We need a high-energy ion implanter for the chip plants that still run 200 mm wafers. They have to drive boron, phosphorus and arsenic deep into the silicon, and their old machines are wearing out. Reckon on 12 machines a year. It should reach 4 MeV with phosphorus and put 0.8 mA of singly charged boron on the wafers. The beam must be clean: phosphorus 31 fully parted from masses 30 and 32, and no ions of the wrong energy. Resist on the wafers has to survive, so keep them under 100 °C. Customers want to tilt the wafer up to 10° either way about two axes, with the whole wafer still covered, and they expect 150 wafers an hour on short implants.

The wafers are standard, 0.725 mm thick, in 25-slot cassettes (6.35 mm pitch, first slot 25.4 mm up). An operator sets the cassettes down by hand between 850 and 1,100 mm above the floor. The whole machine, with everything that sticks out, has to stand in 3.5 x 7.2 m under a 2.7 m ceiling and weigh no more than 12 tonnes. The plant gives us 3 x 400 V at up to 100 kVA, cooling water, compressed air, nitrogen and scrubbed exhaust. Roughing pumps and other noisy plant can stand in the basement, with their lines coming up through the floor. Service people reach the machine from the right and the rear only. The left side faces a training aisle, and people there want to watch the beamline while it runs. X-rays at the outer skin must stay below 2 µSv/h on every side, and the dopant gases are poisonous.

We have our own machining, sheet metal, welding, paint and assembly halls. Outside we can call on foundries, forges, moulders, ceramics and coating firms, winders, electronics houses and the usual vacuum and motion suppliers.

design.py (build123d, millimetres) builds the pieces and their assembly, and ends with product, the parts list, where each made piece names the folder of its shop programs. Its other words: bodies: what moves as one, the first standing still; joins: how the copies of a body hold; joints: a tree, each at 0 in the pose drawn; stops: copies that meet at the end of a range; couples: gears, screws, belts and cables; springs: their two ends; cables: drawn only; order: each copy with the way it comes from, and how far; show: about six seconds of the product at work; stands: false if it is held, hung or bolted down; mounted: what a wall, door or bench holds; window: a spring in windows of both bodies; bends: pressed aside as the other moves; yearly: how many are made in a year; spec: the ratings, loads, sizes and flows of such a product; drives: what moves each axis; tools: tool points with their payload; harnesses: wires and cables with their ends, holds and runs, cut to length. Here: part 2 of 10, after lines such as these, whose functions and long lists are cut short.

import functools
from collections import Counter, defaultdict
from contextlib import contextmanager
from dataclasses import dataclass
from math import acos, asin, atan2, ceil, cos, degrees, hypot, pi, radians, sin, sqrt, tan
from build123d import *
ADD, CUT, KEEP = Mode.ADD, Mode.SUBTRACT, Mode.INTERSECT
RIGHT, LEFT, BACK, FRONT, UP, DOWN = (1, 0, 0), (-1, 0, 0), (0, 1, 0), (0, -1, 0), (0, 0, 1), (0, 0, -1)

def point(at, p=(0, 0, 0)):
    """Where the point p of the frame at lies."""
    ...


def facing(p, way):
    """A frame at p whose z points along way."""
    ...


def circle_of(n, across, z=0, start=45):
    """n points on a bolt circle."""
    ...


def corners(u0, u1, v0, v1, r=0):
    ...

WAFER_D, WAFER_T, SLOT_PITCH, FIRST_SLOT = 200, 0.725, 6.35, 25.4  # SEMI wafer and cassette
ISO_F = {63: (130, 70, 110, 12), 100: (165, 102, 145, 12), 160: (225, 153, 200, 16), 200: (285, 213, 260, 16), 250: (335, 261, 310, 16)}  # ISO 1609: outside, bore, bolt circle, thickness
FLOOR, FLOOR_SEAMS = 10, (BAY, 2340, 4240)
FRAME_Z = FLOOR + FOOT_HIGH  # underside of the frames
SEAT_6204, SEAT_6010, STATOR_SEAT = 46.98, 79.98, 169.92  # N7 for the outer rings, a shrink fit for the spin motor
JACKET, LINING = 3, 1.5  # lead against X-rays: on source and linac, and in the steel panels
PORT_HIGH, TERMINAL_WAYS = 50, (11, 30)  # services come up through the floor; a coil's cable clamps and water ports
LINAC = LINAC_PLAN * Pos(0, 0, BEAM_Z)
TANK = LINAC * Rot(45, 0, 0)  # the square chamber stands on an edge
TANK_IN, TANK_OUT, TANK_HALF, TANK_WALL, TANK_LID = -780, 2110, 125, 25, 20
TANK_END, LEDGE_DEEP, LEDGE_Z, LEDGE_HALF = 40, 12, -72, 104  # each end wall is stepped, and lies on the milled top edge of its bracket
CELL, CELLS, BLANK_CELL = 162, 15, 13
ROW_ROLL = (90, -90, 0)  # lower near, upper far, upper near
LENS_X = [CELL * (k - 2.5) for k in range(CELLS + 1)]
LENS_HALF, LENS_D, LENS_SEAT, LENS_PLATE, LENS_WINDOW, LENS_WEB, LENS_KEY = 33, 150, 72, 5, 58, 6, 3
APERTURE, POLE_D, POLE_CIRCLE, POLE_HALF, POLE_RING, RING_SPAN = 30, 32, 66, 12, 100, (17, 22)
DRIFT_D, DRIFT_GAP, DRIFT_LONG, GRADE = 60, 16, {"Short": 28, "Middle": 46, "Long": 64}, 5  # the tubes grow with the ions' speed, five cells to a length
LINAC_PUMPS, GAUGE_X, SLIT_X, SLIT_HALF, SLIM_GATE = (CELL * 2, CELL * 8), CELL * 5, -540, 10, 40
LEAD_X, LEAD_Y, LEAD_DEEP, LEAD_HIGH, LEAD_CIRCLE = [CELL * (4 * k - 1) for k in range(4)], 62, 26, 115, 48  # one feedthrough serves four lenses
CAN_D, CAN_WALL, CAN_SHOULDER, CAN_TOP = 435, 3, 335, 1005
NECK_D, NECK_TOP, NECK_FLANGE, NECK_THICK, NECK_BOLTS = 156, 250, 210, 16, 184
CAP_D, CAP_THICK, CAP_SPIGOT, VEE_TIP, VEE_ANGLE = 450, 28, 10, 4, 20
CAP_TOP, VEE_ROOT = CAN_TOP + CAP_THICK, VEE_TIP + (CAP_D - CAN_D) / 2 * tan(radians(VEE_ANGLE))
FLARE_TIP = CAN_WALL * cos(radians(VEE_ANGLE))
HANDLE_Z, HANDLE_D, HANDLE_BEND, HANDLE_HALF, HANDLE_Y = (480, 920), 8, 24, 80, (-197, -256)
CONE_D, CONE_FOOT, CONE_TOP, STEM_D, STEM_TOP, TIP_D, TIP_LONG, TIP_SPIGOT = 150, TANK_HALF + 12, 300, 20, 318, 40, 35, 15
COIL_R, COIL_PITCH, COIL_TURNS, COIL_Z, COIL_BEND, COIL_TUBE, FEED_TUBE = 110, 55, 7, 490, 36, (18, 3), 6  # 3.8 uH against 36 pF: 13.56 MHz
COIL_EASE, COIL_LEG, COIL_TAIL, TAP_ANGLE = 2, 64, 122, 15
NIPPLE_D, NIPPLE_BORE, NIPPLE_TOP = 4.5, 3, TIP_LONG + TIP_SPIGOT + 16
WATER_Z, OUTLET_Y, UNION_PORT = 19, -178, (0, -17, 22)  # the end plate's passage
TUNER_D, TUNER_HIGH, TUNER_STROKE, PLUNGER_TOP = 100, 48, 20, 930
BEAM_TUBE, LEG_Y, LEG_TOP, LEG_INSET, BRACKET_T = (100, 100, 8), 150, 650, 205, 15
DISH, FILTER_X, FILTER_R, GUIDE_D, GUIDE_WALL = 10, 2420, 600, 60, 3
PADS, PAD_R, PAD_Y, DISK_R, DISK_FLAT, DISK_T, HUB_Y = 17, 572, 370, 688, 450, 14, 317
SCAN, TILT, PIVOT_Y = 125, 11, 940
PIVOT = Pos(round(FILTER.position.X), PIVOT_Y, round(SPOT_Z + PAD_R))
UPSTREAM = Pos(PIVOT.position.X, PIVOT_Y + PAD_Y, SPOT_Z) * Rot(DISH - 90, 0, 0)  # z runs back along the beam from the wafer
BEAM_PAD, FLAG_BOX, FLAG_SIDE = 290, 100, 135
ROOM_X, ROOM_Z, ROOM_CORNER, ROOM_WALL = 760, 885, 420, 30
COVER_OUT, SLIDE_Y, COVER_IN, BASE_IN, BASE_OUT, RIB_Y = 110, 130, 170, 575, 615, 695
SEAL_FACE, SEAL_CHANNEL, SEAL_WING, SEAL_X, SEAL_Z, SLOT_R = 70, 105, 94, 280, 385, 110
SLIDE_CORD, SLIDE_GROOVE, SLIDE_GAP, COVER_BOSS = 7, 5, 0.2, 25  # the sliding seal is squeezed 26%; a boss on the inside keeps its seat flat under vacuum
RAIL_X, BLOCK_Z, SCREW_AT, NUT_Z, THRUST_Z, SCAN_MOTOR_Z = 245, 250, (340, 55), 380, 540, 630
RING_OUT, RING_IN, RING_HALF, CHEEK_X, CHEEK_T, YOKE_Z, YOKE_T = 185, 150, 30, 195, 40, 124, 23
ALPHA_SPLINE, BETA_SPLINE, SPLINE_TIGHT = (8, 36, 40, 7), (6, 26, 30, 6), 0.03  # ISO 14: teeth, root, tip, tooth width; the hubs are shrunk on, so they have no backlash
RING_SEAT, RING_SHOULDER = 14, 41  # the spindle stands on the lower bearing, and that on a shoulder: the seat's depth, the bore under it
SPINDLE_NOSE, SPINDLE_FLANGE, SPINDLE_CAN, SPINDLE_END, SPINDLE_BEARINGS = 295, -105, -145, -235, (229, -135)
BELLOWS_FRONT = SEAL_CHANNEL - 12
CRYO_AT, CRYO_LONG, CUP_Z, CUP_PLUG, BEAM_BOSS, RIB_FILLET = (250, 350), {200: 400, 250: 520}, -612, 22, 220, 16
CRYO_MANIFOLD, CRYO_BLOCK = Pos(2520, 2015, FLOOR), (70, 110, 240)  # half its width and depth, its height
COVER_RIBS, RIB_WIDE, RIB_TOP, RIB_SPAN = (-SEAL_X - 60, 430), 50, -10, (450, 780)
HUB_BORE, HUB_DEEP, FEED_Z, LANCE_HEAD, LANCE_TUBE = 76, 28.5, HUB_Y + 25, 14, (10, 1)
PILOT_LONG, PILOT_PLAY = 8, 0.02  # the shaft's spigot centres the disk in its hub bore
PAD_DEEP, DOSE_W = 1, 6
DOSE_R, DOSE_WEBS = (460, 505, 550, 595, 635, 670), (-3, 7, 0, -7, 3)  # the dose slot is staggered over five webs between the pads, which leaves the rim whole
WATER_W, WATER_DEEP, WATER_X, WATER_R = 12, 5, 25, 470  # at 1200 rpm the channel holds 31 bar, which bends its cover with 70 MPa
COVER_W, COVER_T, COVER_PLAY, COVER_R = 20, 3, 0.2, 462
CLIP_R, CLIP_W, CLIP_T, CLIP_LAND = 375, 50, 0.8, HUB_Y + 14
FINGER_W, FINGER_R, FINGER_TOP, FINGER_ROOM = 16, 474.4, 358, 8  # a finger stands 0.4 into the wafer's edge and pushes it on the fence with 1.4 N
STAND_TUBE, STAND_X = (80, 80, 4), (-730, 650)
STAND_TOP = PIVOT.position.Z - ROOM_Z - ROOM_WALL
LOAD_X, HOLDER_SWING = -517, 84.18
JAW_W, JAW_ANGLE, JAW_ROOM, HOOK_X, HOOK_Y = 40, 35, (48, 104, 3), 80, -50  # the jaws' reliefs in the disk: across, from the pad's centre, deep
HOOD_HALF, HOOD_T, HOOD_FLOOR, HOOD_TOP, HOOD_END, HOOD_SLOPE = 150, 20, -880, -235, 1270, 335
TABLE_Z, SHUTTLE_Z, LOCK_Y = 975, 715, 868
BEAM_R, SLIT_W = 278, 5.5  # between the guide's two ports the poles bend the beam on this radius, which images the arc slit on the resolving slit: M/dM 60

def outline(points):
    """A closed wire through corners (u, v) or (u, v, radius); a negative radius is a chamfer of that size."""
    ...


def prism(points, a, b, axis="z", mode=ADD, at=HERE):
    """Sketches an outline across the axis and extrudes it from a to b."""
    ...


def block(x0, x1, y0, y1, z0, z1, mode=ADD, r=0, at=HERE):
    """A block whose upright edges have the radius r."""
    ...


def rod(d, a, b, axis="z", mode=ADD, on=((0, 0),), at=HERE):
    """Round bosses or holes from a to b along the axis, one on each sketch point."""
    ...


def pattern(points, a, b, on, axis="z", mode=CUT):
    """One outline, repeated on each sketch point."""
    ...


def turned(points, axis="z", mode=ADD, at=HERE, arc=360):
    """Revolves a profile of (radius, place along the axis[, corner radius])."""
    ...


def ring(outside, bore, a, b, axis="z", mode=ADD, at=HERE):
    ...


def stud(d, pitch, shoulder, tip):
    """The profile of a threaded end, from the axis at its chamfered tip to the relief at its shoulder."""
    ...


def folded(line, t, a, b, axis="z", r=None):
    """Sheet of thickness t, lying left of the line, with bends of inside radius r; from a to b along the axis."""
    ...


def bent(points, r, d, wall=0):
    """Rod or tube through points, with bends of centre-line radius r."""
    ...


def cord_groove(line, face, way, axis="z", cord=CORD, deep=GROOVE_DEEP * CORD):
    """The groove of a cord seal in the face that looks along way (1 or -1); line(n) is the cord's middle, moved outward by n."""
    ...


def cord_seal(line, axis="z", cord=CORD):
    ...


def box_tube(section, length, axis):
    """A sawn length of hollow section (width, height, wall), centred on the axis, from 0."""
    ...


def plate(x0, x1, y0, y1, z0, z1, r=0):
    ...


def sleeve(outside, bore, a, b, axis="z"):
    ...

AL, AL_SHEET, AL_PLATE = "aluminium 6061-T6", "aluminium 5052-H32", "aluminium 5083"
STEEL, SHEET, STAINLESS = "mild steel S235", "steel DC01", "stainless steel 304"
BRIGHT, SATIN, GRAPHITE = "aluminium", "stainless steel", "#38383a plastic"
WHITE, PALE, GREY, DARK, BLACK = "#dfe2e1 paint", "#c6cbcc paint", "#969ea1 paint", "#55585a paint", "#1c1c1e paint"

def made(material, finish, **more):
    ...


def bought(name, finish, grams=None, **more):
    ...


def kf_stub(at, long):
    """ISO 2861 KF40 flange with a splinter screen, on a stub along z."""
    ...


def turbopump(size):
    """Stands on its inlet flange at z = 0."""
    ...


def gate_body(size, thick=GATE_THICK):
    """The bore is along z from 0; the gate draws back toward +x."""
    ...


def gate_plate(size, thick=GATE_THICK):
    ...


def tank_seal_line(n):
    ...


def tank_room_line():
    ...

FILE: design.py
def ledge_line():
    """What lies under the ledge, in the chamber's axes."""
    return [(*point(TANK.inverse() * LINAC, (0, y, z))[1:], 0) for y, z, _ in corners(-LEG_Y, LEG_Y, -2 * TANK_HALF, LEDGE_Z)]


def resonator_places():
    """By cell."""
    return {k: TANK * Pos(CELL * (k - 2), 0, 0) * Rot(ROW_ROLL[k % 3], 0, 0) * Rot(0, 0, 0 if k % 3 == 2 else 180) for k in range(CELLS) if k != BLANK_CELL}


@made(AL, "#eef3f4 paint")
def make_linac_chamber():  # milled from one bar, open on the lower far face
    with BuildPart() as p:
        prism(corners(-TANK_HALF, TANK_HALF, -TANK_HALF, TANK_HALF), TANK_IN, TANK_OUT, "x")
        prism(tank_room_line(), -TANK_HALF, TANK_HALF - TANK_WALL, mode=CUT)
        rod(44, TANK_IN, TANK_OUT, "x", CUT)
        for x in (TANK_IN, TANK_OUT - LEDGE_DEEP):
            prism(ledge_line(), x, x + LEDGE_DEEP, "x", CUT)
        for at in resonator_places().values():
            rod(96, TANK_HALF - TANK_WALL - 1, TANK_HALF + 1, mode=CUT, at=TANK.inverse() * at)
    return p.part


@bought("lead sheet 3, cut, folded and painted, for the linac", "#eef3f4 paint", 59600, material="lead")
def make_linac_shield():  # on three faces and both ends; the lid looks at the floor and the lined walls
    half, port, level = TANK_HALF + JACKET, ISO_F[63][0] / 2 + 2, TANK.inverse() * LINAC
    with BuildPart() as p:
        block(TANK_IN - JACKET, TANK_OUT + JACKET, -half, half, -TANK_HALF, half)
        block(TANK_IN, TANK_OUT, -TANK_HALF, TANK_HALF, -TANK_HALF, TANK_HALF, CUT)
        for x, reach in ((TANK_IN - JACKET, 2 * TANK_HALF), (TANK_OUT, port)):
            prism(corners(-port, reach, -port, port, port), x, x + JACKET, "x", CUT, level)
        for x in (TANK_IN - JACKET, TANK_OUT - LEDGE_DEEP - 1):
            prism(ledge_line(), x, x + LEDGE_DEEP + JACKET + 1, "x", CUT)
        for at in resonator_places().values():
            rod(NECK_FLANGE + 2, TANK_HALF, half, mode=CUT, at=TANK.inverse() * at)
    return p.part


@made(AL, BRIGHT)
def make_linac_lid():
    with BuildPart() as p:
        block(TANK_IN + LEDGE_DEEP + 0.5, TANK_OUT - LEDGE_DEEP - 0.5, -TANK_HALF, TANK_HALF, -TANK_LID, 0)
        rod(ISO_F[160][1], -TANK_LID, 0, mode=CUT, on=[(x, 0) for x in LINAC_PUMPS])
        cord_groove(tank_seal_line, 0, 1)
    return p.part


@bought("O-ring cord 5 FKM, spliced, 6020 long", "black rubber", 220, material="rubber FKM")
def make_linac_lid_seal():
    return cord_seal(tank_seal_line)


@made(AL, BRIGHT)
def make_alignment_bar():  # its seats place slit and lenses; it bridges the pump ports
    with BuildPart() as p:
        block(SLIT_X - 40, LENS_X[-1] + 45, -22, 22, -TANK_HALF, LENS_KEY - LENS_SEAT)
        pattern(corners(-66, 66, -25, 25), -TANK_HALF, -LENS_SEAT - 20, [(x, 0) for x in LINAC_PUMPS])
        for half, places in ((SLIT_HALF, [SLIT_X]), (LENS_HALF, LENS_X)):
            pattern(corners(-half - 0.1, half + 0.1, -25, 25), -LENS_SEAT, 0, [(x, 0) for x in places])
    return p.part


@made("graphite", GRAPHITE)
def make_resolving_slit():  # passes one mass
    with BuildPart() as p:
        prism(corners(-70, 70, -LENS_SEAT, 70, 8), -SLIT_HALF, SLIT_HALF, "x")
        prism(corners(-SLIT_W / 2, SLIT_W / 2, -20, 20, 2.6), -SLIT_HALF, SLIT_HALF, "x", CUT, Rot(-45, 0, 0))
        prism(corners(-18, 18, -36, 36, 17), 0, SLIT_HALF, "x", CUT, Rot(-45, 0, 0))
    return p.part


SOURCE_VALVE = "slim gate valve ISO-F63 with air cylinder, spring closed"


@bought(SOURCE_VALVE, BRIGHT, 2200)
def make_source_valve():  # shuts the entry while the source is changed
    return gate_body(63, SLIM_GATE)


@bought(SOURCE_VALVE, SATIN, 300)
def make_source_gate():
    return gate_plate(63, SLIM_GATE)


def lens_frame(before, after):
    """Two earthed aperture plates round a window for the poles. Each leaves the same gap to the drift tube on its side, with a nose unless that tube is a long one."""
    def side(grade):
        tip = (CELL - DRIFT_LONG[grade]) / 2 - DRIFT_GAP
        nose = [(DRIFT_D / 2, tip, 5), (DRIFT_D / 2, LENS_HALF, 2)] if tip > LENS_HALF else []
        return [(APERTURE / 2, tip, 3), *nose, (LENS_D / 2, LENS_HALF, 1)]
    with BuildPart() as p:
        turned([(r, -x, corner) for r, x, corner in side(before)] + side(after)[::-1], "x")
        block(-LENS_HALF, LENS_HALF, -30, 30, -LENS_D / 2, -LENS_SEAT, CUT)
        prism(corners(LENS_PLATE - LENS_HALF, LENS_HALF - LENS_PLATE, -LENS_WINDOW, LENS_WINDOW, 10.5), -LENS_D / 2, LENS_D / 2, "y", CUT)
        block(-LENS_WEB, LENS_WEB, -LENS_D / 2, LENS_D / 2, -LENS_WINDOW - LENS_KEY, LENS_WINDOW + LENS_KEY, CUT)
    return p.part


@made(AL, BRIGHT)
def make_short_cell_frame():
    return lens_frame("Short", "Short")


@made(AL, BRIGHT)
def make_short_to_middle_cell_frame():
    return lens_frame("Short", "Middle")


@made(AL, BRIGHT)
def make_middle_cell_frame():
    return lens_frame("Middle", "Middle")


@made(AL, BRIGHT)
def make_middle_to_long_cell_frame():
    return lens_frame("Middle", "Long")


@made(AL, BRIGHT)
def make_long_cell_frame():
    return lens_frame("Long", "Long")


@made("ceramic machinable", "white plastic")
def make_lens_insulator():  # slides into the frame's keyways; the four poles are cemented into it
    half = LENS_WINDOW - 4
    with BuildPart() as p:
        prism(corners(-half, half, -LENS_WINDOW - LENS_KEY, LENS_WINDOW + LENS_KEY - 0.3, 8), 0.05 - LENS_WEB, LENS_WEB - 0.05, "x")
        rod(POLE_CIRCLE - 14, -LENS_WEB, LENS_WEB, "x", CUT)
        rod(POLE_D + 0.15, -LENS_WEB, LENS_WEB, "x", CUT, circle_of(4, POLE_CIRCLE))
    return p.part


LEAD_SOCKET = facing((0, POLE_RING / 2, sum(RING_SPAN) / 2), BACK)


@made("graphite", GRAPHITE)
def make_lens_poles():  # two facing poles on the ring that links them, with a socket for their lead
    with BuildPart() as p:
        ring(POLE_RING, APERTURE + 2, *RING_SPAN)
        rod(POLE_D, -POLE_HALF, RING_SPAN[0], on=circle_of(2, POLE_CIRCLE))
        rod(2, -10, 0, mode=CUT, at=LEAD_SOCKET)
    return p.part


@bought("8-pin high-voltage vacuum feedthrough 25 kV with seal, M60: each pin in its own ceramic tube, and a well for the moulded cable", "white plastic", 1100)
def make_lens_feedthrough():
    with BuildPart() as p:
        rod(60, -14, LEAD_HIGH)
        prism([c[:2] for c in circle_of(6, 86.6)], 0, 12)
        rod(10, -LEAD_DEEP, -14, on=circle_of(8, LEAD_CIRCLE))
    return p.part


@bought("turbomolecular pump 700 l/s with drive unit and two valve outputs, ISO-F160, 48 V 400 W", BRIGHT, 16000)
def make_linac_turbopump():
    return turbopump(160)


# ---- Resonator; z runs out from the beam

@made(AL, BRIGHT)
def make_can_neck():
    r, top, seat = NECK_D / 2, TANK_HALF + NECK_THICK, CONE_D / 2 + 0.1
    with BuildPart() as p:
        turned([(seat, TANK_HALF, -1), (NECK_FLANGE / 2, TANK_HALF, -1), (NECK_FLANGE / 2, top, -1), (r + 4, top, -1), (r + 4, top + 22), (r, top + 26), (r, NECK_TOP), (r - 8, NECK_TOP), (r - 8, CONE_FOOT), (seat, CONE_FOOT)])
    return p.part


@made("aluminium 3003-H14", BRIGHT)
def make_resonator_can():  # spun, with a conical shoulder and a flare for the V-band; it holds dry air
    r, t, seat = CAN_D / 2, CAN_WALL, NECK_D / 2 + 10
    slope, vee = atan2(CAN_SHOULDER - NECK_TOP, r - seat), radians(VEE_ANGLE)
    lip = CAP_D / 2 - t * sin(vee)
    with BuildPart() as p:
        turned([(seat - 18, NECK_TOP), (seat, NECK_TOP, 12 + t), (r, CAN_SHOULDER, 50 + t), (r, CAN_TOP - FLARE_TIP - VEE_ROOT + VEE_TIP, t), (CAP_D / 2, CAN_TOP - FLARE_TIP), (lip, CAN_TOP),
                (r - t, CAN_TOP - (lip - r + t) * tan(vee), 2 * t), (r - t, CAN_SHOULDER + t * tan(pi / 4 - slope / 2), 50), (seat - t * tan(slope / 2), NECK_TOP + t, 12), (seat - 18, NECK_TOP + t)])
    return p.part


@bought("V-band clamp 450, 40 degrees, with T-bolt latch", SATIN, 520, material=STAINLESS, flexible=True)
def make_can_band():
    inner, outer = CAN_D / 2 + 2, CAP_D / 2 + 1
    flank = lambda r: VEE_TIP + (CAP_D / 2 - r) * tan(radians(VEE_ANGLE))
    half = [(outer, flank(outer)), (inner, flank(inner)), (inner, flank(inner) + 1.5), (outer + 2, flank(outer) + 1.5)]
    with BuildPart() as p:
        turned(half + [(r, VEE_TIP - FLARE_TIP - z) for r, z in half[::-1]])
        rod(16, -5, 5, on=[(x, outer + 6) for x in (-25, 25)])
        rod(6, -25, 55, "x", on=[(outer + 8, 0)])
        prism([(outer + 8 + y, z) for y, z, _ in circle_of(6, 11.5, start=0)], 33, 41, "x")
    return p.part


HANDLE_LINE = [(side * HANDLE_HALF, y, 0) for side in (-1, 1) for y in HANDLE_Y[::-side]]


@made(AL_SHEET, BRIGHT)
def make_can_handle():  # its legs are plug-welded into the can
    with BuildPart() as p:
        bent(HANDLE_LINE, HANDLE_BEND, HANDLE_D)
    return p.part


@made("ceramic Al2O3", "white plastic")
def make_ceramic_cone():  # the neck clamps its ground flange on the O-ring
    with BuildPart() as p:
        turned([(48, TANK_HALF), (CONE_D / 2, TANK_HALF, -1), (CONE_D / 2, CONE_FOOT, -1), (58, CONE_FOOT, 4), (TIP_D / 2, CONE_TOP), (STEM_D / 2 + 1, CONE_TOP), (48, CONE_FOOT)])
    return p.part


@made("copper OFHC", "copper")
def make_electrode_stem():  # its collar is furnace-brazed to the cone
    r, seat = STEM_D / 2, DRIFT_D / 2 - 2
    with BuildPart() as p:
        turned([*stud(10, 1, seat, seat - 10), (r, seat), (r, CONE_TOP), (TIP_D / 2, CONE_TOP), (TIP_D / 2, STEM_TOP), *stud(12, 1, STEM_TOP, STEM_TOP + 18)[::-1]])
    return p.part


def drift_tube(grade):
    half = DRIFT_LONG[grade] / 2
    with BuildPart() as p:
        turned(corners(APERTURE / 2, DRIFT_D / 2, -half, half, 4), "x")
        block(-half, half, -15, 15, DRIFT_D / 2 - 2, DRIFT_D / 2, CUT)
    return p.part


@made(AL, BRIGHT)
def make_short_drift_tube():
    return drift_tube("Short")


@made(AL, BRIGHT)
def make_middle_drift_tube():
    return drift_tube("Middle")


@made(AL, BRIGHT)
def make_long_drift_tube():
    return drift_tube("Long")


@made(AL, "#dcd6a8 paint")
def make_end_plate():  # the coil's return water leaves through it
    spigot = CAN_D / 2 - CAN_WALL - 0.4
    with BuildPart() as p:
        turned([(0, -CAP_SPIGOT), (spigot, -CAP_SPIGOT, -1), (spigot, 0), (CAP_D / 2, 0), (CAP_D / 2, VEE_TIP), (CAN_D / 2, VEE_ROOT), (CAN_D / 2, CAP_THICK, -1.5), (0, CAP_THICK)])
        rod(6, OUTLET_Y, -COIL_LEG, "y", CUT, [(-COIL_R, WATER_Z)])
        rod(14, -CAP_D / 2, OUTLET_Y, "y", CUT, [(-COIL_R, WATER_Z)])
    return p.part


def coil_ends(low, high):
    """The corners of the live end, which comes up the axis from low, and of the earthed end, which rises to high."""
    top = COIL_Z + COIL_PITCH * COIL_TURNS
    return ([(0, 0, low), (0, 0, COIL_Z), (COIL_R, -COIL_TAIL, COIL_Z), (COIL_R, 0, COIL_Z)],
            [(COIL_R, 0, top), (COIL_R, COIL_LEG, top), (COIL_R, COIL_LEG, high)])


COIL_SPAN = (STEM_TOP + TIP_LONG, CAN_TOP + 10)


@made("copper", "copper")
def make_resonator_coil():  # hollow conductor; a PFA tube within it takes the water to the live end
    """The level ends ease into the slope of the turns."""
    live, earthed = ([Vector(c) for c in end] for end in coil_ends(*COIL_SPAN))
    along, out, bore = Vector(0, 1, COIL_PITCH / (2 * pi * COIL_R)), COIL_TUBE[0] / 2, COIL_TUBE[0] / 2 - COIL_TUBE[1]
    section = lambda at: Plane(origin=at, x_dir=RIGHT, z_dir=along) * Face(outline(corners(-out, out, -out, out)), [outline(corners(-bore, bore, -bore, bore))])
    with BuildPart() as p:
        turn = sweep(section(live[-1]), Edge.make_helix(COIL_PITCH, COIL_PITCH, COIL_R, (0, 0, COIL_Z)), is_frenet=True, mode=Mode.PRIVATE)
        add([Pos(0, 0, k * COIL_PITCH) * turn for k in range(COIL_TURNS)])
        for side, (start, *bends, tip) in ((-1, live[::-1]), (1, earthed)):
            ease = along * (side * COIL_EASE)
            with BuildLine() as way:
                FilletPolyline(start, start + ease, *(c + (0, 0, ease.Z) for c in bends), tip, radius=COIL_BEND)
            sweep(section(start), way.wire())
    return p.part


@made("PS", "white plastic")
def make_coil_spacer():  # keeps the pitch; cross-linked polystyrene
    r, turns = COIL_TUBE[0] / 2 + 0.3, [COIL_Z + COIL_PITCH * (k + 0.5) for k in range(COIL_TURNS)]
    with BuildPart() as p:
        prism(corners(-COIL_R - 32, 8 - COIL_R, turns[0] - 25, turns[-1] + 25, 5), -3, 3, "y")
        pattern([(-r - 3, -r, 3), (20, -r), (20, r), (-r - 3, r, 3)], -3, 3, [(-COIL_R, z) for z in turns], "y")
    return p.part


@made("copper", "copper")
def make_coil_tip():  # soldered into the coil's live end, which it shuts; the stem screws into it
    """The feed tube sits on the nipple; the water leaves by the cross hole and flows back round the tube."""
    r, top = COIL_TUBE[0] / 2 - COIL_TUBE[1] - 0.05, TIP_LONG + TIP_SPIGOT
    shoulder = (top + NIPPLE_TOP) / 2
    with BuildPart() as p:
        turned([(0, 0), (TIP_D / 2, 0), (TIP_D / 2, TIP_LONG, 6), (r, TIP_LONG), (r, top, -1), (FEED_TUBE / 2, top), (FEED_TUBE / 2, shoulder),
                (NIPPLE_D / 2, shoulder), (NIPPLE_D / 2, NIPPLE_TOP, -0.3), (NIPPLE_BORE / 2, NIPPLE_TOP), (NIPPLE_BORE / 2, top), (0, top)])
        rod(2.5, -r, r, "x", CUT, [(0, (top + shoulder) / 2)])
    return p.part


@bought("coaxial solder union M30 for hollow conductor 18 and tube 6, with sealed banjo return", "brass", 310, material="brass CW617N")
def make_coil_union():
    seat, half, (_, y, z) = COIL_SPAN[1] - CAP_TOP, COIL_TUBE[0] / 2 + 0.05, UNION_PORT
    with BuildPart() as p:
        rod(30, -CAP_THICK - CAP_SPIGOT, 0)
        prism([c[:2] for c in circle_of(6, -2 * y / cos(radians(30)), start=0)], 0, z + 10)
        block(-half, half, -half, half, -CAP_THICK - CAP_SPIGOT, seat, CUT)
        turned([(0, seat), (5.5, seat), (5.5, 0), (2, 0), (2, 4), (4, 4), (4, z + 4), (0, z + 4)], mode=CUT)
        rod(7, y, 0, "y", CUT, [(0, z), (0, WATER_Z - CAP_THICK)])
        ring(FEED_TUBE, 4, seat, 0)
    return p.part


@bought("7-16 bulkhead jack 50 ohm with sprung tap rod", "nickel", 190)
def make_rf_jack():  # IEC 61169-4, M29 x 1.5 for the nut of the cable's plug; the rod bears on the coil's last turn
    tip = COIL_Z + COIL_PITCH * (COIL_TURNS - TAP_ANGLE / 360) + COIL_TUBE[0] / 2 + 0.27 - CAP_TOP
    with BuildPart() as p:
        turned([(0, tip), (3, tip), (3, -16), (10, -16), (10, 0), (17, 0), (17, 6), (14.5, 6), (14.5, 24), (11.3, 24), (11.3, 14), (3.5, 14), (3.5, 21), (0, 21)])
    return p.part


TUNER = "flat servo linear actuator 24 V 20 W, 200 N, stroke 40, with linear encoder"
TUNER_SOCKET = facing((0, -TUNER_D / 2 - 8, 20), FRONT)


@bought(TUNER, "#eef0f4 paint", 950)
def make_tuner_motor():
    with BuildPart() as p:
        turned([(8.05, -20), (18, -20), (18, 0), (TUNER_D / 2, 0), (TUNER_D / 2, TUNER_HIGH, 16), (0, TUNER_HIGH), (0, TUNER_HIGH - 3), (8.05, TUNER_HIGH - 3)])
        rod(16, -12, 0, at=TUNER_SOCKET)
    return p.part


@bought(TUNER, SATIN, 200)
def make_tuner_rod():
    end = PLUNGER_TOP - CAP_TOP
    with BuildPart() as p:
        turned([(0, end - 12), (6, end - 12), (6, end), (8, end), (8, TUNER_HIGH - TUNER_STROKE - 4), (0, TUNER_HIGH - TUNER_STROKE - 4)])
    return p.part


@made("copper", "copper")
def make_tuning_plunger():  # dips into the coil's earthed end
    with BuildPart() as p:
        turned([(0, 0), (49, 0, 8), (49, -100, -1), (44, -100, -1), (44, -12, -2), (0, -12)])
    return p.part


# ---- Process chamber and its stand

def room_line(n):
    """The chamber's inside, moved outward by n."""
    x, z, c = ROOM_X + n, ROOM_Z + n, ROOM_CORNER + n * (1 - tan(pi / 8))
    return [(x, -z, 0), (x, z - c, 80 + n), (x - c, z, 80 + n), (c - x, z, 80 + n), (-x, z - c, 80 + n), (-x, -z, 0)]


def cover_seal_line(n):
    return [(x, z, r or 12 + n) for x, z, r in room_line(8 + n)]


def slide_seal_line(n):
    r = SLOT_R + 14 + n
    return corners(-r, r, -SCAN - r, SCAN + r, r)


def cover_recess():
    left, right = COVER_RIBS[0] + RIB_WIDE, COVER_RIBS[1]
    return [(x, z, 40) for x, z in ((left, -830), (right, -830), (right, 800), (right - 50, 850), (left, 850))]


def cover_boss():
    """Within the circle that the disk's rim sweeps when it is tilted."""
    return corners(COVER_RIBS[0] - 60, COVER_RIBS[1] + RIB_WIDE, -470, 470, 380)


def hood_seal_line(n):
    return corners(-HOOD_HALF - 12 - n, HOOD_HALF + 12 + n, HOOD_FLOOR + 8 - n, HOOD_TOP - 8 + n, 20 + n)


def slit_line(n):  # at n = -12 it clears the SEMI E21 slit, 236 x 46, with round corners
    return corners(-136 - n, 136 + n, -36 - n, 36 + n, 22 + n)


@made(STEEL, PALE)
def make_stand_sill():
    return box_tube(STAND_TUBE, 700, "y")


@made(STEEL, PALE)
def make_stand_tie():
    return box_tube(STAND_TUBE, STAND_X[1] - STAND_X[0] - STAND_TUBE[0], "x")


@made(STEEL, PALE)
def make_stand_leg():
    return box_tube(STAND_TUBE, STAND_TOP - FRAME_Z - 2 * STAND_TUBE[1], "z")


@made(STEEL, PALE)
def make_stand_cap():
    return box_tube(STAND_TUBE, BASE_IN - COVER_IN - 4, "y")


BEAM_PORT = PIVOT.inverse() * UPSTREAM * Pos(0, 0, BEAM_PAD)


@made(AL, BRIGHT)
def make_chamber_base():  # ribs and pads are left standing on a thick plate
    pad = (ISO_F[250][0] + 5) / 2
    with BuildPart() as p:
        with BuildSketch(Plane.XZ.offset(-BASE_OUT)) as ribs:
            with Locations(*((0, z) for z in (-160, 130, 570))):
                Rectangle(1600, 30)
            for x, z0, z1 in ((-285, -160, 920), (30, -160, 920), (480, -920, 920), (-150, -920, -160)):
                with Locations((x, (z0 + z1) / 2)):
                    Rectangle(30, z1 - z0)
            fillet([v for v in ribs.vertices() if abs(v.X) < ROOM_X and abs(v.Y) < ROOM_Z], RIB_FILLET)
        extrude(amount=BASE_OUT - RIB_Y)
        prism(room_line(ROOM_WALL), BASE_OUT, RIB_Y, "y", KEEP)
        prism(room_line(ROOM_WALL), BASE_IN, BASE_OUT, "y")
        pattern([(-pad, -pad, 20), (pad, -pad, pad), (pad, pad, pad), (-pad, pad, 20)], BASE_OUT, RIB_Y + 2, [CRYO_AT], "y", ADD)
        rod(ISO_F[250][1], BASE_IN, RIB_Y + 2, "y", CUT, [CRYO_AT])
        rod(BEAM_BOSS, BASE_OUT, RIB_Y, "y", on=[(0, BEAM_PORT.position.Z)])
        rod(BEAM_BOSS + 30, 0, 60, mode=CUT, at=BEAM_PORT)
        rod(ISO_F[100][1], -120, 0, mode=CUT, at=BEAM_PORT)
        prism(corners(LOAD_X - HOOD_HALF, LOAD_X + HOOD_HALF, HOOD_FLOOR + HOOD_T - 1, HOOD_TOP - HOOD_T, 12), BASE_IN, BASE_OUT, "y", CUT)
    return p.part


@made(AL_PLATE, BRIGHT)
def make_chamber_wall():  # one bent plate
    with BuildPart() as p:
        folded([c[:2] for c in room_line(ROOM_WALL)], ROOM_WALL, COVER_IN, BASE_IN, "y", 80)
    return p.part


@made(AL_PLATE, BRIGHT)
def make_chamber_floor():
    return plate(-ROOM_X, ROOM_X, COVER_IN, BASE_IN, -ROOM_WALL, 0)


@made(AL, BRIGHT)
def make_chamber_cover():  # carries the scan slide between two ribs
    crest, foot = RIB_SPAN
    with BuildPart() as p:
        prism(room_line(ROOM_WALL), COVER_OUT, COVER_IN, "y")
        prism(cover_recess(), COVER_OUT, SLIDE_Y, "y", CUT)
        for x in COVER_RIBS:
            prism([(COVER_OUT, -foot), (COVER_OUT, foot), (RIB_TOP, crest), (RIB_TOP, -crest)], x, x + RIB_WIDE, "x")
        prism(cover_boss(), COVER_IN, COVER_IN + COVER_BOSS, "y")
        prism(slide_seal_line(-14), SLIDE_Y, COVER_IN, "y", CUT)
        prism(slide_seal_line(-6), COVER_IN, COVER_IN + COVER_BOSS, "y", CUT)
        prism(slit_line(-12), COVER_OUT, COVER_IN, "y", CUT, Pos(LOAD_X, 0, SHUTTLE_Z - PIVOT.position.Z))
        rod(ISO_F[63][1], SLIDE_Y, COVER_IN, "y", CUT, [(0, CUP_Z)])
        cord_groove(cover_seal_line, COVER_IN, 1, "y")
        cord_groove(slide_seal_line, SLIDE_Y, -1, "y", SLIDE_CORD, SLIDE_GROOVE)
    return p.part


@bought("O-ring cord 5 FKM, spliced, 6130 long", "black rubber", 220, material="rubber FKM")
def make_cover_seal():
    return cord_seal(cover_seal_line, "y")


@bought("PTFE-capped O-ring cord 7 FKM, 1280 long", "black rubber", 90, material="rubber FKM")
def make_sliding_seal():
    return cord_seal(slide_seal_line, "y", SLIDE_CORD)


@bought("O-ring 595x5 FKM", "black rubber", 65, material="rubber FKM")
def make_hood_seal():
    return cord_seal(hood_seal_line, "y")


@bought("O-ring 193x5 FKM", "black rubber", 22, material="rubber FKM")
def make_slit_seal():
    return cord_seal(slit_line, "y")


def cryo_ports(size):
    """On the pump's +x side: helium supply and return, the cold head's socket, and the roughing and the purge valve."""
    head, can, wall = 0.85 * CRYO_LONG[size], 0.35 * CRYO_LONG[size], ISO_F[size][1] / 2
    return [(110, -30, head), (110, 30, head), (70, 85, head), (wall + 40, 0, can + 10), (wall + 20, 70, can + 10)]


def cryopump(size):
    (outside, bore, _, thick), long = ISO_F[size], CRYO_LONG[size]
    with BuildPart() as p:
        turned([(bore / 2, 0), (outside / 2, 0), (outside / 2, thick), (bore / 2 + 4, thick), (bore / 2 + 4, 0.55 * long, 30), (40, 0.55 * long), (40, 0.7 * long), (65, 0.7 * long), (65, long, 8), (0, long), (0, 40), (bore / 2, 40)])
        rod(80, 0, 150, "y", on=[(0, 0.85 * long)])
        for d, (x, y, z) in zip((22, 22, 26, 36, 22), cryo_ports(size)):
            rod(d, 0, x, "x", on=[(y, z)])
    return p.part


@bought("cryopump 10 inch, ISO-F250, 3000 l/s, with purge, roughing and relief valves", SATIN, 39000)
def make_chamber_cryopump():
    return cryopump(250)


@bought("cryopump 8 inch, ISO-F200, 1500 l/s, with purge, roughing and relief valves", BRIGHT, 21000)
def make_hood_cryopump():
    return cryopump(200)


@bought("service manifold for two cryopumps on an M60 floor bush: helium couplings, cold-head sockets, purge and roughing unions", BRIGHT, 7500)
def make_cryo_manifold():  # the lines of the remote compressor, roughing pump and nitrogen come up through it
    x, y, high = CRYO_BLOCK
    with BuildPart() as p:
        rod(60, -FLOOR, 0)
        block(-x, x, -y, y, 0, high, r=6)
    return p.part


CRYO_VALVE, HOOD_VALVE, BEAM_VALVE = (f"gate valve ISO-F{size} with air cylinder, spring closed" for size in (250, 200, 100))


@bought(CRYO_VALVE, BRIGHT, 24000)
def make_cryo_valve():
    return gate_body(250)


@bought(CRYO_VALVE, SATIN, 3000)
def make_cryo_valve_gate():
    return gate_plate(250)


@bought(HOOD_VALVE, BRIGHT, 15000)
def make_hood_valve():  # keeps the pump cold while the chamber is vented
    return gate_body(200)

@bought(HOOD_VALVE, SATIN, 2000)
def make_hood_valve_gate():
    return gate_plate(200)


@bought(BEAM_VALVE, BRIGHT, 5000)
def make_beam_valve():
    return gate_body(100)


@bought(BEAM_VALVE, SATIN, 500)
def make_beam_valve_gate():
    return gate_plate(100)


@bought("solenoid vacuum valve KF40, 24 V 20 W, normally closed, sealed M48 stub", BRIGHT, 1900)
def make_roughing_valve():
    with BuildPart() as p:
        turned([(17.5, -FLOOR), (24, -FLOOR), (24, 0), (36, 0), (36, 80), (0, 80), (0, 20), (17.5, 20)])
        rod(56, 0, 120, "x", on=[(0, 40)])
        kf_stub(Pos(0, 0, 80), PORT_HIGH)
    return p.part


@made(AL, BRIGHT)
def make_cup_housing():  # behind the disk's slot, on an ISO-F63 port
    outside, bore, _, thick = ISO_F[63]
    with BuildPart() as p:
        turned([(bore / 2, 0), (outside / 2, 0), (outside / 2, thick), (44, thick), (44, 110), (0, 110), (0, 96), (bore / 2, 96)])
    return p.part


@bought("ring magnet 88 x 96 x 40, samarium-cobalt, magnetised across, 30 mT in the bore", "nickel", 380)
def make_cup_magnet():  # turns the secondary electrons back into the cup
    return sleeve(96, 88.1, ISO_F[63][3], ISO_F[63][3] + 40)


@bought("beam stop feedthrough 2 kW with seal, M36: insulated water-cooled copper stem M12, two push-in ports 8 and BNC socket", "nickel", 620)
def make_cup_feedthrough():
    with BuildPart() as p:
        turned([(0, -34), (6, -34), (6, -24), (15, -24), (15, -14), (18, -14), (18, 0), (26, 0), (26, CUP_PLUG), (0, CUP_PLUG)])
    return p.part


@made("graphite", GRAPHITE)
def make_faraday_cup():  # measures the dose, and stops the beam where that runs off the disk's rim
    with BuildPart() as p:
        turned([(27, 0), (32, 0), (32, 86), (0, 86), (0, 64), (27, 64)])
    return p.part


# ---- Scan slide

RAIL, BALL_SCREW, SCAN_MOTOR = "profile rail guide 25 x 860 with two blocks", "ball screw 32 x 10 with flanged nut", "servo motor 400 V 1.5 kW, 10 N m, with brake and encoder"


@bought(RAIL, SATIN, 2800)
def make_scan_rail():
    return plate(-11.5, 11.5, SLIDE_Y - 22, SLIDE_Y, -430, 430)


@bought(RAIL, SATIN, 520)
def make_scan_block():
    with BuildPart() as p:
        block(-24, 24, SEAL_WING, SLIDE_Y - 6, -42, 42)
        block(-11.55, 11.55, SLIDE_Y - 22.05, SLIDE_Y, -42, 42, CUT)
    return p.part


@made(AL, BRIGHT)
def make_seal_plate():  # hard anodised; slides on the seal round the cover's slot
    with BuildPart() as p:
        half = [(CHEEK_X - 5, SEAL_CHANNEL), (CHEEK_X - 5, SEAL_FACE), (SEAL_X, SEAL_FACE), (SEAL_X, SEAL_WING), (RAIL_X - 30, SEAL_WING), (RAIL_X - 30, SLIDE_Y - SLIDE_GAP)]
        prism(half + [(-x, y) for x, y in half[::-1]], -SEAL_Z, SEAL_Z)
        rod(196, SEAL_CHANNEL, SLIDE_Y, "y", CUT)
    return p.part


@made(AL, BRIGHT)
def make_nut_bracket():
    x, y = SCREW_AT
    with BuildPart() as p:
        prism([(210, 40), (SEAL_X - 5, 40, 12), (SEAL_X + 15, y - 42, 12), (x + 45, y - 42), (x + 45, y + 42), (SEAL_X + 12, y + 42), (SEAL_X + 12, SEAL_FACE, 11), (210, SEAL_FACE)], NUT_Z - 50, NUT_Z)
        rod(50.1, NUT_Z - 50, NUT_Z, mode=CUT, on=[SCREW_AT])
    return p.part


@bought(BALL_SCREW, SATIN, 900)
def make_scan_nut():
    with BuildPart() as p:
        turned([(16.05, -58), (25, -58), (25, 0), (40, 0), (40, 12), (16.05, 12)])
    return p.part


@bought(BALL_SCREW, SATIN, 2300)
def make_scan_screw():
    with BuildPart() as p:
        turned([(0, -360), (16, -360), (16, -14), (13, -14), (13, 0), (10, 0), (10, 26), (8, 26), (8, 46), (0, 46)])
    return p.part


@made(AL, BRIGHT)
def make_screw_housing():  # carries the thrust bearing and the motor
    high, back = SCAN_MOTOR_Z - THRUST_Z, SLIDE_Y - SCREW_AT[1]
    with BuildPart() as p:
        prism([(-50, -50), (50, -50), (50, back - 25, 10), (85, back - 25), (85, back), (-85, back), (-85, back - 25), (-50, back - 25, 10)], -12, high)
        turned([(0, -12), (20, -12), (20, 0), (SEAT_6204 / 2, 0), (SEAT_6204 / 2, 14), (28, 14), (28, high), (0, high)], mode=CUT)
        rod(36, -50, 0, "y", CUT, [(0, 50)])  # for the coupling's key
    return p.part


@bought("BEARING 6204", SATIN)
def make_bearing_6204_inner():
    return sleeve(28.6, 20, 0, 14)


@bought("BEARING 6204", SATIN)
def make_bearing_6204_outer():
    return sleeve(47, 29, 0, 14)


@bought("precision lock nut M20 x 1", "blackened steel", 24)
def make_screw_lock_nut():
    return sleeve(28, 20, 0, 10)


@bought("clamp-hub bellows coupling 16 / 19, 30 N m", BRIGHT, 150)
def make_scan_coupling():
    with BuildPart() as p:
        turned([(8, 0), (22, 0), (22, 44), (9.5, 44), (9.5, 22), (8, 22)])
    return p.part


@bought(SCAN_MOTOR, BLACK, 8500)
def make_scan_motor():
    with BuildPart() as p:
        block(-50, 50, -50, 50, 0, 12, r=6)
        rod(96, 12, 190)
        rod(70, 190, 225)
        block(-18, 18, -72, -40, 140, 180, r=4)
        rod(19.1, 0, 120, mode=CUT)
    return p.part


@bought(SCAN_MOTOR, SATIN, 350)
def make_scan_motor_shaft():
    with BuildPart() as p:
        rod(19, -36, 119.9)
    return p.part


@bought("polyurethane end buffer 30 x 24 with M10 stud", "black rubber", 40)
def make_scan_buffer():
    with BuildPart() as p:
        turned([(0, -14), (5, -14), (5, 0), (15, 0), (15, 24, 3), (0, 24)])
    return p.part


# ---- Gimbal

def spline_line(spline, tight=0):
    """The outline of a straight-sided spline; a hub's slots are narrower by tight."""
    teeth, root, tip, wide = spline
    half = (wide - tight) / 2
    foot, crest = (sqrt(d ** 2 - wide ** 2) / 2 for d in (root, tip))
    return [point(Rot(0, 0, 360 * k / teeth), c)[:2] for k in range(teeth) for c in ((foot, -half), (crest, -half), (crest, half), (foot, half))]


@made(AL, BRIGHT)
def make_bearing_cheek():  # one holds the alpha bearing, the other the alpha drive
    with BuildPart() as p:
        prism([(SEAL_FACE, -120), (SEAL_FACE, 120), (SEAL_FACE - 25, 120), (SEAL_FACE - 25, 80, 8), (-80, 80, 60), (-80, -80, 60), (SEAL_FACE - 25, -80, 8), (SEAL_FACE - 25, -120)], 0, CHEEK_T, "x")
        rod(SEAT_6204, 0, CHEEK_T, "x", CUT)
    return p.part


@made(AL, BRIGHT)
def make_gimbal_ring():
    with BuildPart() as p:
        prism(corners(-RING_OUT, RING_OUT, -RING_OUT, RING_OUT, 90), -RING_HALF, RING_HALF, "y")
        prism(corners(-RING_IN, RING_IN, -RING_IN, RING_IN, 55), -RING_HALF, RING_HALF, "y", CUT)
        rod(28, -CHEEK_X, -RING_OUT, "x")
        prism(spline_line(ALPHA_SPLINE, SPLINE_TIGHT), RING_IN, RING_OUT, "x", CUT)
        rod(48, RING_IN, RING_OUT, mode=CUT)
        rod(SEAT_6204, -RING_IN - RING_SEAT, -RING_IN, mode=CUT)
        rod(RING_SHOULDER, -RING_OUT, -RING_IN, mode=CUT)
    return p.part


@made(STAINLESS, SATIN)
def make_trunnion_pin():
    with BuildPart() as p:
        turned([*stud(16, 2, 0, -18), (10, 0), (10, 14), (14, 14), (14, 42), (0, 42)])
        pattern(corners(-4, 4, -14, 14), 30, 42, [(-15, 0), (15, 0)])
    return p.part


def yoke_arm():
    prism([(-45, SPINDLE_CAN), (45, SPINDLE_CAN), (45, SPINDLE_FLANGE), (33, 33, 28), (-33, 33, 28), (-45, SPINDLE_FLANGE)], 0, YOKE_T)


@made(STAINLESS, SATIN)
def make_upper_yoke_arm():
    with BuildPart() as p:
        yoke_arm()
        prism(spline_line(BETA_SPLINE, SPLINE_TIGHT), 0, YOKE_T, mode=CUT)
    return p.part


@made(STAINLESS, SATIN)
def make_lower_yoke_arm():
    with BuildPart() as p:
        yoke_arm()
        rod(28, YOKE_T, RING_IN - YOKE_Z)
    return p.part


ALPHA_DRIVE, BETA_DRIVE = "servo actuator 750 W with strain wave reducer 40-160, brake and splined shaft", "servo actuator 200 W with strain wave reducer 25-160, brake and splined shaft"


@bought(ALPHA_DRIVE, BLACK, 11000)
def make_alpha_drive():
    with BuildPart() as p:
        block(-68, 68, -68, 68, 0, 14, r=14)
        turned([(0, 14), (62, 14), (62, 80), (44, 80), (44, 180), (0, 180)])
        rod(44.1, 0, 60, mode=CUT)
    return p.part


@bought(ALPHA_DRIVE, SATIN, 2000)
def make_alpha_shaft():
    with BuildPart() as p:
        rod(44, shoulder := RING_OUT - CHEEK_X - CHEEK_T, 59.9)
        prism(spline_line(ALPHA_SPLINE), shoulder + RING_IN - RING_OUT, shoulder)
    return p.part


@bought(BETA_DRIVE, BLACK, 3400)
def make_beta_drive():
    with BuildPart() as p:
        block(-62, 62, -RING_HALF, RING_HALF, 0, 12, r=6)
        turned([(0, 0), (45, 0), (45, 60), (34, 60), (34, 135), (0, 135)])
        rod(34.1, 0, 45, mode=CUT)
    return p.part


@bought(BETA_DRIVE, SATIN, 700)
def make_beta_shaft():
    with BuildPart() as p:
        rod(34, shoulder := YOKE_Z + YOKE_T - RING_OUT, 44.9)
        prism(spline_line(BETA_SPLINE), shoulder - YOKE_T, shoulder)
    return p.part


@made("stainless steel 316L", SATIN)
def make_gimbal_bellows():  # edge-welded
    return sleeve(210, 175, 0, BELLOWS_FRONT - SPINDLE_FLANGE)


@made(STAINLESS, SATIN)
def make_bellows_flange():
    return sleeve(260, 175, BELLOWS_FRONT, SEAL_CHANNEL)


# ---- Spindle and disk; z is the spin axis

HOUSING_OUTSIDE = [(55, SPINDLE_NOSE), (55, SPINDLE_FLANGE), (135, SPINDLE_FLANGE), (135, SPINDLE_CAN), (98, SPINDLE_CAN), (98, SPINDLE_END)]
HOUSING_STEPS = SPINDLE_END, SPINDLE_CAN, SPINDLE_BEARINGS[1] + 16, SPINDLE_BEARINGS[0], SPINDLE_NOSE
HOUSING_BORE = [(d / 2, z) for k, d in enumerate((STATOR_SEAT, SEAT_6010, 70, SEAT_6010)) for z in HOUSING_STEPS[k:k + 2]]


def shaft_line():
    front, rear = SPINDLE_BEARINGS
    pilot, tip = (HUB_BORE - PILOT_PLAY) / 2, HUB_Y + PILOT_LONG
    return [(pilot - 1, tip), (pilot, tip - 2), (pilot, HUB_Y), (70, HUB_Y), (70, SPINDLE_NOSE + 3), (28, SPINDLE_NOSE + 3), (28, front + 16), (25.005, front + 16), (25.005, front), (24.5, front), (24.5, rear + 16), (25.005, rear + 16),
            (25.005, rear + 1), (23.9, rear + 1), (23.9, rear - 2), (25, rear - 2), (25, rear - 14), (24.01, rear - 14), (24.01, SPINDLE_END + 5)]


@made(STAINLESS, SATIN)
def make_spindle_housing():
    with BuildPart() as p:
        turned(HOUSING_OUTSIDE + HOUSING_BORE)
        pattern(corners(-80, 80, -10, 10), SPINDLE_CAN, SPINDLE_FLANGE, [(0, YOKE_Z + 10), (0, -YOKE_Z - 10)])
    return p.part


@made("stainless steel 17-4PH", SATIN)
def make_spindle_shaft():  # the bore carries the disk's water
    with BuildPart() as p:
        turned([(9, HUB_Y + PILOT_LONG), *shaft_line(), (9, SPINDLE_END + 5)])
    return p.part


@bought("BEARING 6010", SATIN)
def make_bearing_6010_inner():
    return sleeve(59.6, 50, 0, 16)


@bought("BEARING 6010", SATIN)
def make_bearing_6010_outer():
    return sleeve(80, 60, 0, 16)


@bought("magnetic-fluid seal cartridge 56 x 80 x 48", SATIN, 900)
def make_spindle_seal():
    return sleeve(80, 56.2, SPINDLE_NOSE - 48, SPINDLE_NOSE)


@bought("precision lock nut M50 x 1.5", "blackened steel", 140)
def make_spindle_lock_nut():
    with BuildPart() as p:
        turned([(25, 0), (29.5, 0), (35, -3), (35, -12), (25, -12)])
    return p.part


SPIN_MOTOR, WATER_UNION = "frameless torque motor 170 x 70, 400 V 5 kW, 40 N m, with resolver", "two-way rotary water union, 1500 rpm"


@bought(SPIN_MOTOR, "copper", 5600)
def make_spin_stator():
    return sleeve(170, 111, SPINDLE_CAN - 78, SPINDLE_CAN)


@bought(SPIN_MOTOR, "blackened steel", 3200)
def make_spin_rotor():
    return sleeve(110, 48, SPINDLE_CAN - 74, SPINDLE_CAN - 4)


@made(AL, BRIGHT)
def make_spindle_cap():
    return sleeve(196, 30, SPINDLE_END - 12, SPINDLE_END)


@bought(WATER_UNION, "brass", 700)
def make_water_union():
    with BuildPart() as p:
        turned([(10.05, -12), (18, -12), (18, 0), (30, 0), (30, 40), (0, 40), (0, 30), (10.05, 30)])
        rod(16, -42, 42, "x", on=[(0, 32)])
        rod(20.1, 0, 30, mode=CUT)
    return p.part


@bought(WATER_UNION, SATIN, 80)
def make_water_union_rotor():
    return sleeve(20, 14, -33, 29.9)


def dish(r, under=0):
    """A point of the dished rim's face, or so far under it."""
    return r, PAD_Y + (r - PAD_R) * tan(radians(DISH)) - under


def pad_places():
    """On the disk's face, x outward; the first is at the bottom."""
    return [Rot(0, 0, 90 + 360 * k / PADS) * Pos(PAD_R, 0, PAD_Y) * Rot(0, -DISH, 0) for k in range(PADS)]


def water_legs(r, deep):
    """Frames on the floor of the channel's two legs, at their inner ends; y runs inward along the dish."""
    return [Pos(side * WATER_X, -r, dish(r, DISK_T - deep)[1]) * Rot(-DISH, 0, 0) for side in (-1, 1)]


def seat_corners():
    """Where the legs' seats meet the ring's, the corners are cut back for the cover's fillets."""
    return [at * Pos(side * (COVER_W / 2 - 1.5), COVER_R + COVER_W / 2 - PAD_R - 2, 0) for at in water_legs(*WATER_LEGS[0][1:]) for side in (-1, 1)]


def water_arc():
    """The channel runs round behind the pads' centres, and ends on both sides of the dose slot."""
    gap = degrees(asin((WATER_X - WATER_W / 2 - 2) / PAD_R))
    return CenterArc((0, 0), PAD_R, DOSE_SLOT + gap, 360 - 2 * gap)


def cover_section(inner, outer):
    return [dish(inner, DISK_T), dish(outer, DISK_T), dish(outer, DISK_T - COVER_T), dish(inner, DISK_T - COVER_T)]


def leg_line(wide, long):
    return [(-wide / 2, -long, 0), (wide / 2, -long, 0), (wide / 2, wide / 2, wide / 2), (-wide / 2, wide / 2, wide / 2)]


def cover_legs():
    return [[(side * WATER_X + x, y - COVER_R - 1, r) for x, y, r in leg_line(COVER_W - 2 * COVER_PLAY, PAD_R - COVER_R)] for side in (-1, 1)]


def finger_places():
    return [Rot(0, 0, 90 + 360 * k / PADS) for k in range(PADS)]


def finger_slot():
    return corners(FINGER_R - FINGER_ROOM, FINGER_R + 1, -FINGER_W / 2 - 3, FINGER_W / 2 + 3, 3.2)


def jaw_rooms(pad):
    return [pad * Rot(0, 0, JAW_ANGLE) * Pos(side * JAW_ROOM[1], 0, 0) for side in (-1, 1)]


def dose_slots():
    """For each slot a frame, x outward, and the radii of its ends' centres. Its open area ends where that of the next begins."""
    inset = round(pi * DOSE_W / 8, 1)
    return [(Rot(0, 0, DOSE_SLOT + 360 * web / PADS), inner + inset, outer - inset) for web, inner, outer in zip(DOSE_WEBS, DOSE_R, DOSE_R[1:])]


def dose_line(inner, outer):
    return corners(inner - DOSE_W / 2, outer + DOSE_W / 2, -DOSE_W / 2, DOSE_W / 2, DOSE_W / 2)


DOSE_SLOT = 270  # opposite the first pad
WATER_LEGS = ((COVER_W, COVER_R, COVER_T + 2 * COVER_PLAY), (WATER_W, WATER_R, COVER_T + WATER_DEEP))  # the cover's seat and the channel: wide, from, deep
WATER_FLOOR = PAD_Y - DISK_T + COVER_T + WATER_DEEP
DISK_BACK = [(90, HUB_Y), (130, HUB_Y + 8), (CLIP_R - CLIP_W, CLIP_LAND), (CLIP_R + CLIP_W / 2, CLIP_LAND), (CLIP_R + CLIP_W / 2 + 10, dish(DISK_FLAT, DISK_T)[1]), dish(DISK_FLAT, DISK_T), dish(DISK_R, DISK_T)]
DISK_FACE = [dish(DISK_R), dish(DISK_FLAT), (0, dish(DISK_FLAT)[1])]


@made(AL, BRIGHT)
def make_wafer_disk():  # the pockets are coated with silicone, and their outer walls are the fences
    arc, slot = Pos(0, 0, WATER_FLOOR) * SlotArc(water_arc(), WATER_W), Rot(0, 0, DOSE_SLOT)
    with BuildPart() as p:
        turned([(0, HUB_Y), *DISK_BACK, *DISK_FACE], at=slot)
        for at in seat_corners():
            rod(8, -DISK_T, COVER_PLAY, mode=CUT, at=at)
        turned(cover_section(PAD_R - COVER_W / 2, PAD_R + COVER_W / 2), mode=CUT, at=slot)
        extrude(arc, amount=DISK_T, dir=DOWN, mode=CUT)
        for wide, r, deep in WATER_LEGS:
            for at in water_legs(r, deep):
                prism(leg_line(wide, PAD_R - r), -DISK_T, 0, mode=CUT, at=at)
        rod(6, -PAD_R, 0, "y", CUT, [(side * WATER_X, FEED_Z) for side in (-1, 1)])
        rod(HUB_BORE, HUB_Y, HUB_Y + HUB_DEEP, mode=CUT)
        for at, inner, outer in dose_slots():
            prism(dose_line(inner, outer), HUB_Y, PAD_Y + 30, mode=CUT, at=at)
        extrude([at * Face(Wire.make_circle((WAFER_D + 1) / 2)).moved(Pos(0, 0, -PAD_DEEP)) for at in pad_places()], amount=10, mode=CUT)
        extrude([at * Face(Wire.make_circle(JAW_ROOM[0] / 2)).moved(Pos(0, 0, -JAW_ROOM[2])) for pad in pad_places() for at in jaw_rooms(pad)], amount=10, mode=CUT)
        extrude([at * Pos(0, 0, HUB_Y) * Face(outline(finger_slot())) for at in finger_places()], amount=PAD_Y - HUB_Y, mode=CUT)
    return p.part


@made(AL_SHEET, BRIGHT)
def make_channel_cover():  # a strip in a seat over the channel, welded along both edges
    wide = COVER_W - 2 * COVER_PLAY
    with BuildPart() as p:
        with BuildSketch(Plane.XY.offset(HUB_Y)) as plan:
            Circle(PAD_R + wide / 2)
            Circle(PAD_R - wide / 2, mode=CUT)
            add([Face(outline(leg)) for leg in cover_legs()])
            fillet([v for v in plan.vertices() if abs(v.X) < 2 * WATER_X and wide / 2 - 1 < v.Y + PAD_R < wide], 3)
            with Locations((0, -PAD_R)):
                Rectangle(DOSE_W, 2 * COVER_W, mode=CUT)
        extrude(plan.sketch, amount=PAD_Y - HUB_Y)
        turned(cover_section(DISK_FLAT, DISK_R), mode=KEEP)
    return p.part


@made(AL, BRIGHT)
def make_lance_head():  # the long slot leads the water to the disk, the short one back round the lance
    feed, back = (Rot(0, 0, DOSE_SLOT + side * degrees(asin(2 * WATER_X / HUB_BORE))) for side in (-1, 1))
    with BuildPart() as p:
        rod(HUB_BORE + 0.08, -LANCE_HEAD, 0)
        block(-5, HUB_BORE, -5, 5, -7, 0, CUT, 4, feed)
        block(30, HUB_BORE, -4, 4, -7, 0, CUT, 3.5, back)
        rod(6, -LANCE_HEAD, 0, mode=CUT, on=[(34, 0)], at=back)
        rod(LANCE_TUBE[0], -LANCE_HEAD, 0, mode=CUT)
    return p.part


@made("stainless steel 316L", SATIN)
def make_water_lance():  # from the rotary union through the shaft
    return sleeve(LANCE_TUBE[0], LANCE_TUBE[0] - 2 * LANCE_TUBE[1], SPINDLE_END - 40, HUB_Y + HUB_DEEP - 7)


@made("stainless spring steel 301", SATIN, flexible=True)
def make_clip_ring():  # on the disk's back; a finger stands up through the disk at each pad and leans over the wafer's edge by the dish
    with BuildPart() as p:
        ring(2 * CLIP_R + CLIP_W, 2 * CLIP_R - CLIP_W, CLIP_LAND - CLIP_T, CLIP_LAND)
        with BuildPart(mode=Mode.PRIVATE) as finger:
            folded([(CLIP_R, CLIP_LAND - CLIP_T), (FINGER_R, CLIP_LAND - CLIP_T), (FINGER_R, FINGER_TOP)], CLIP_T, -FINGER_W / 2, FINGER_W / 2, "y", 3.5)
        add([at * finger.part for at in finger_places()])
    return p.part


@bought("silicon wafer 200", "#6b7185 paint", 53, material="crystal silicon", prop=True)
def make_wafer():  # SEMI M1, with notch
    with BuildPart() as p:
        rod(WAFER_D, 0, WAFER_T)
        prism([(0, WAFER_D / 2 - 1), (2, WAFER_D / 2 + 1), (-2, WAFER_D / 2 + 1)], 0, WAFER_T, mode=CUT)
    return p.part
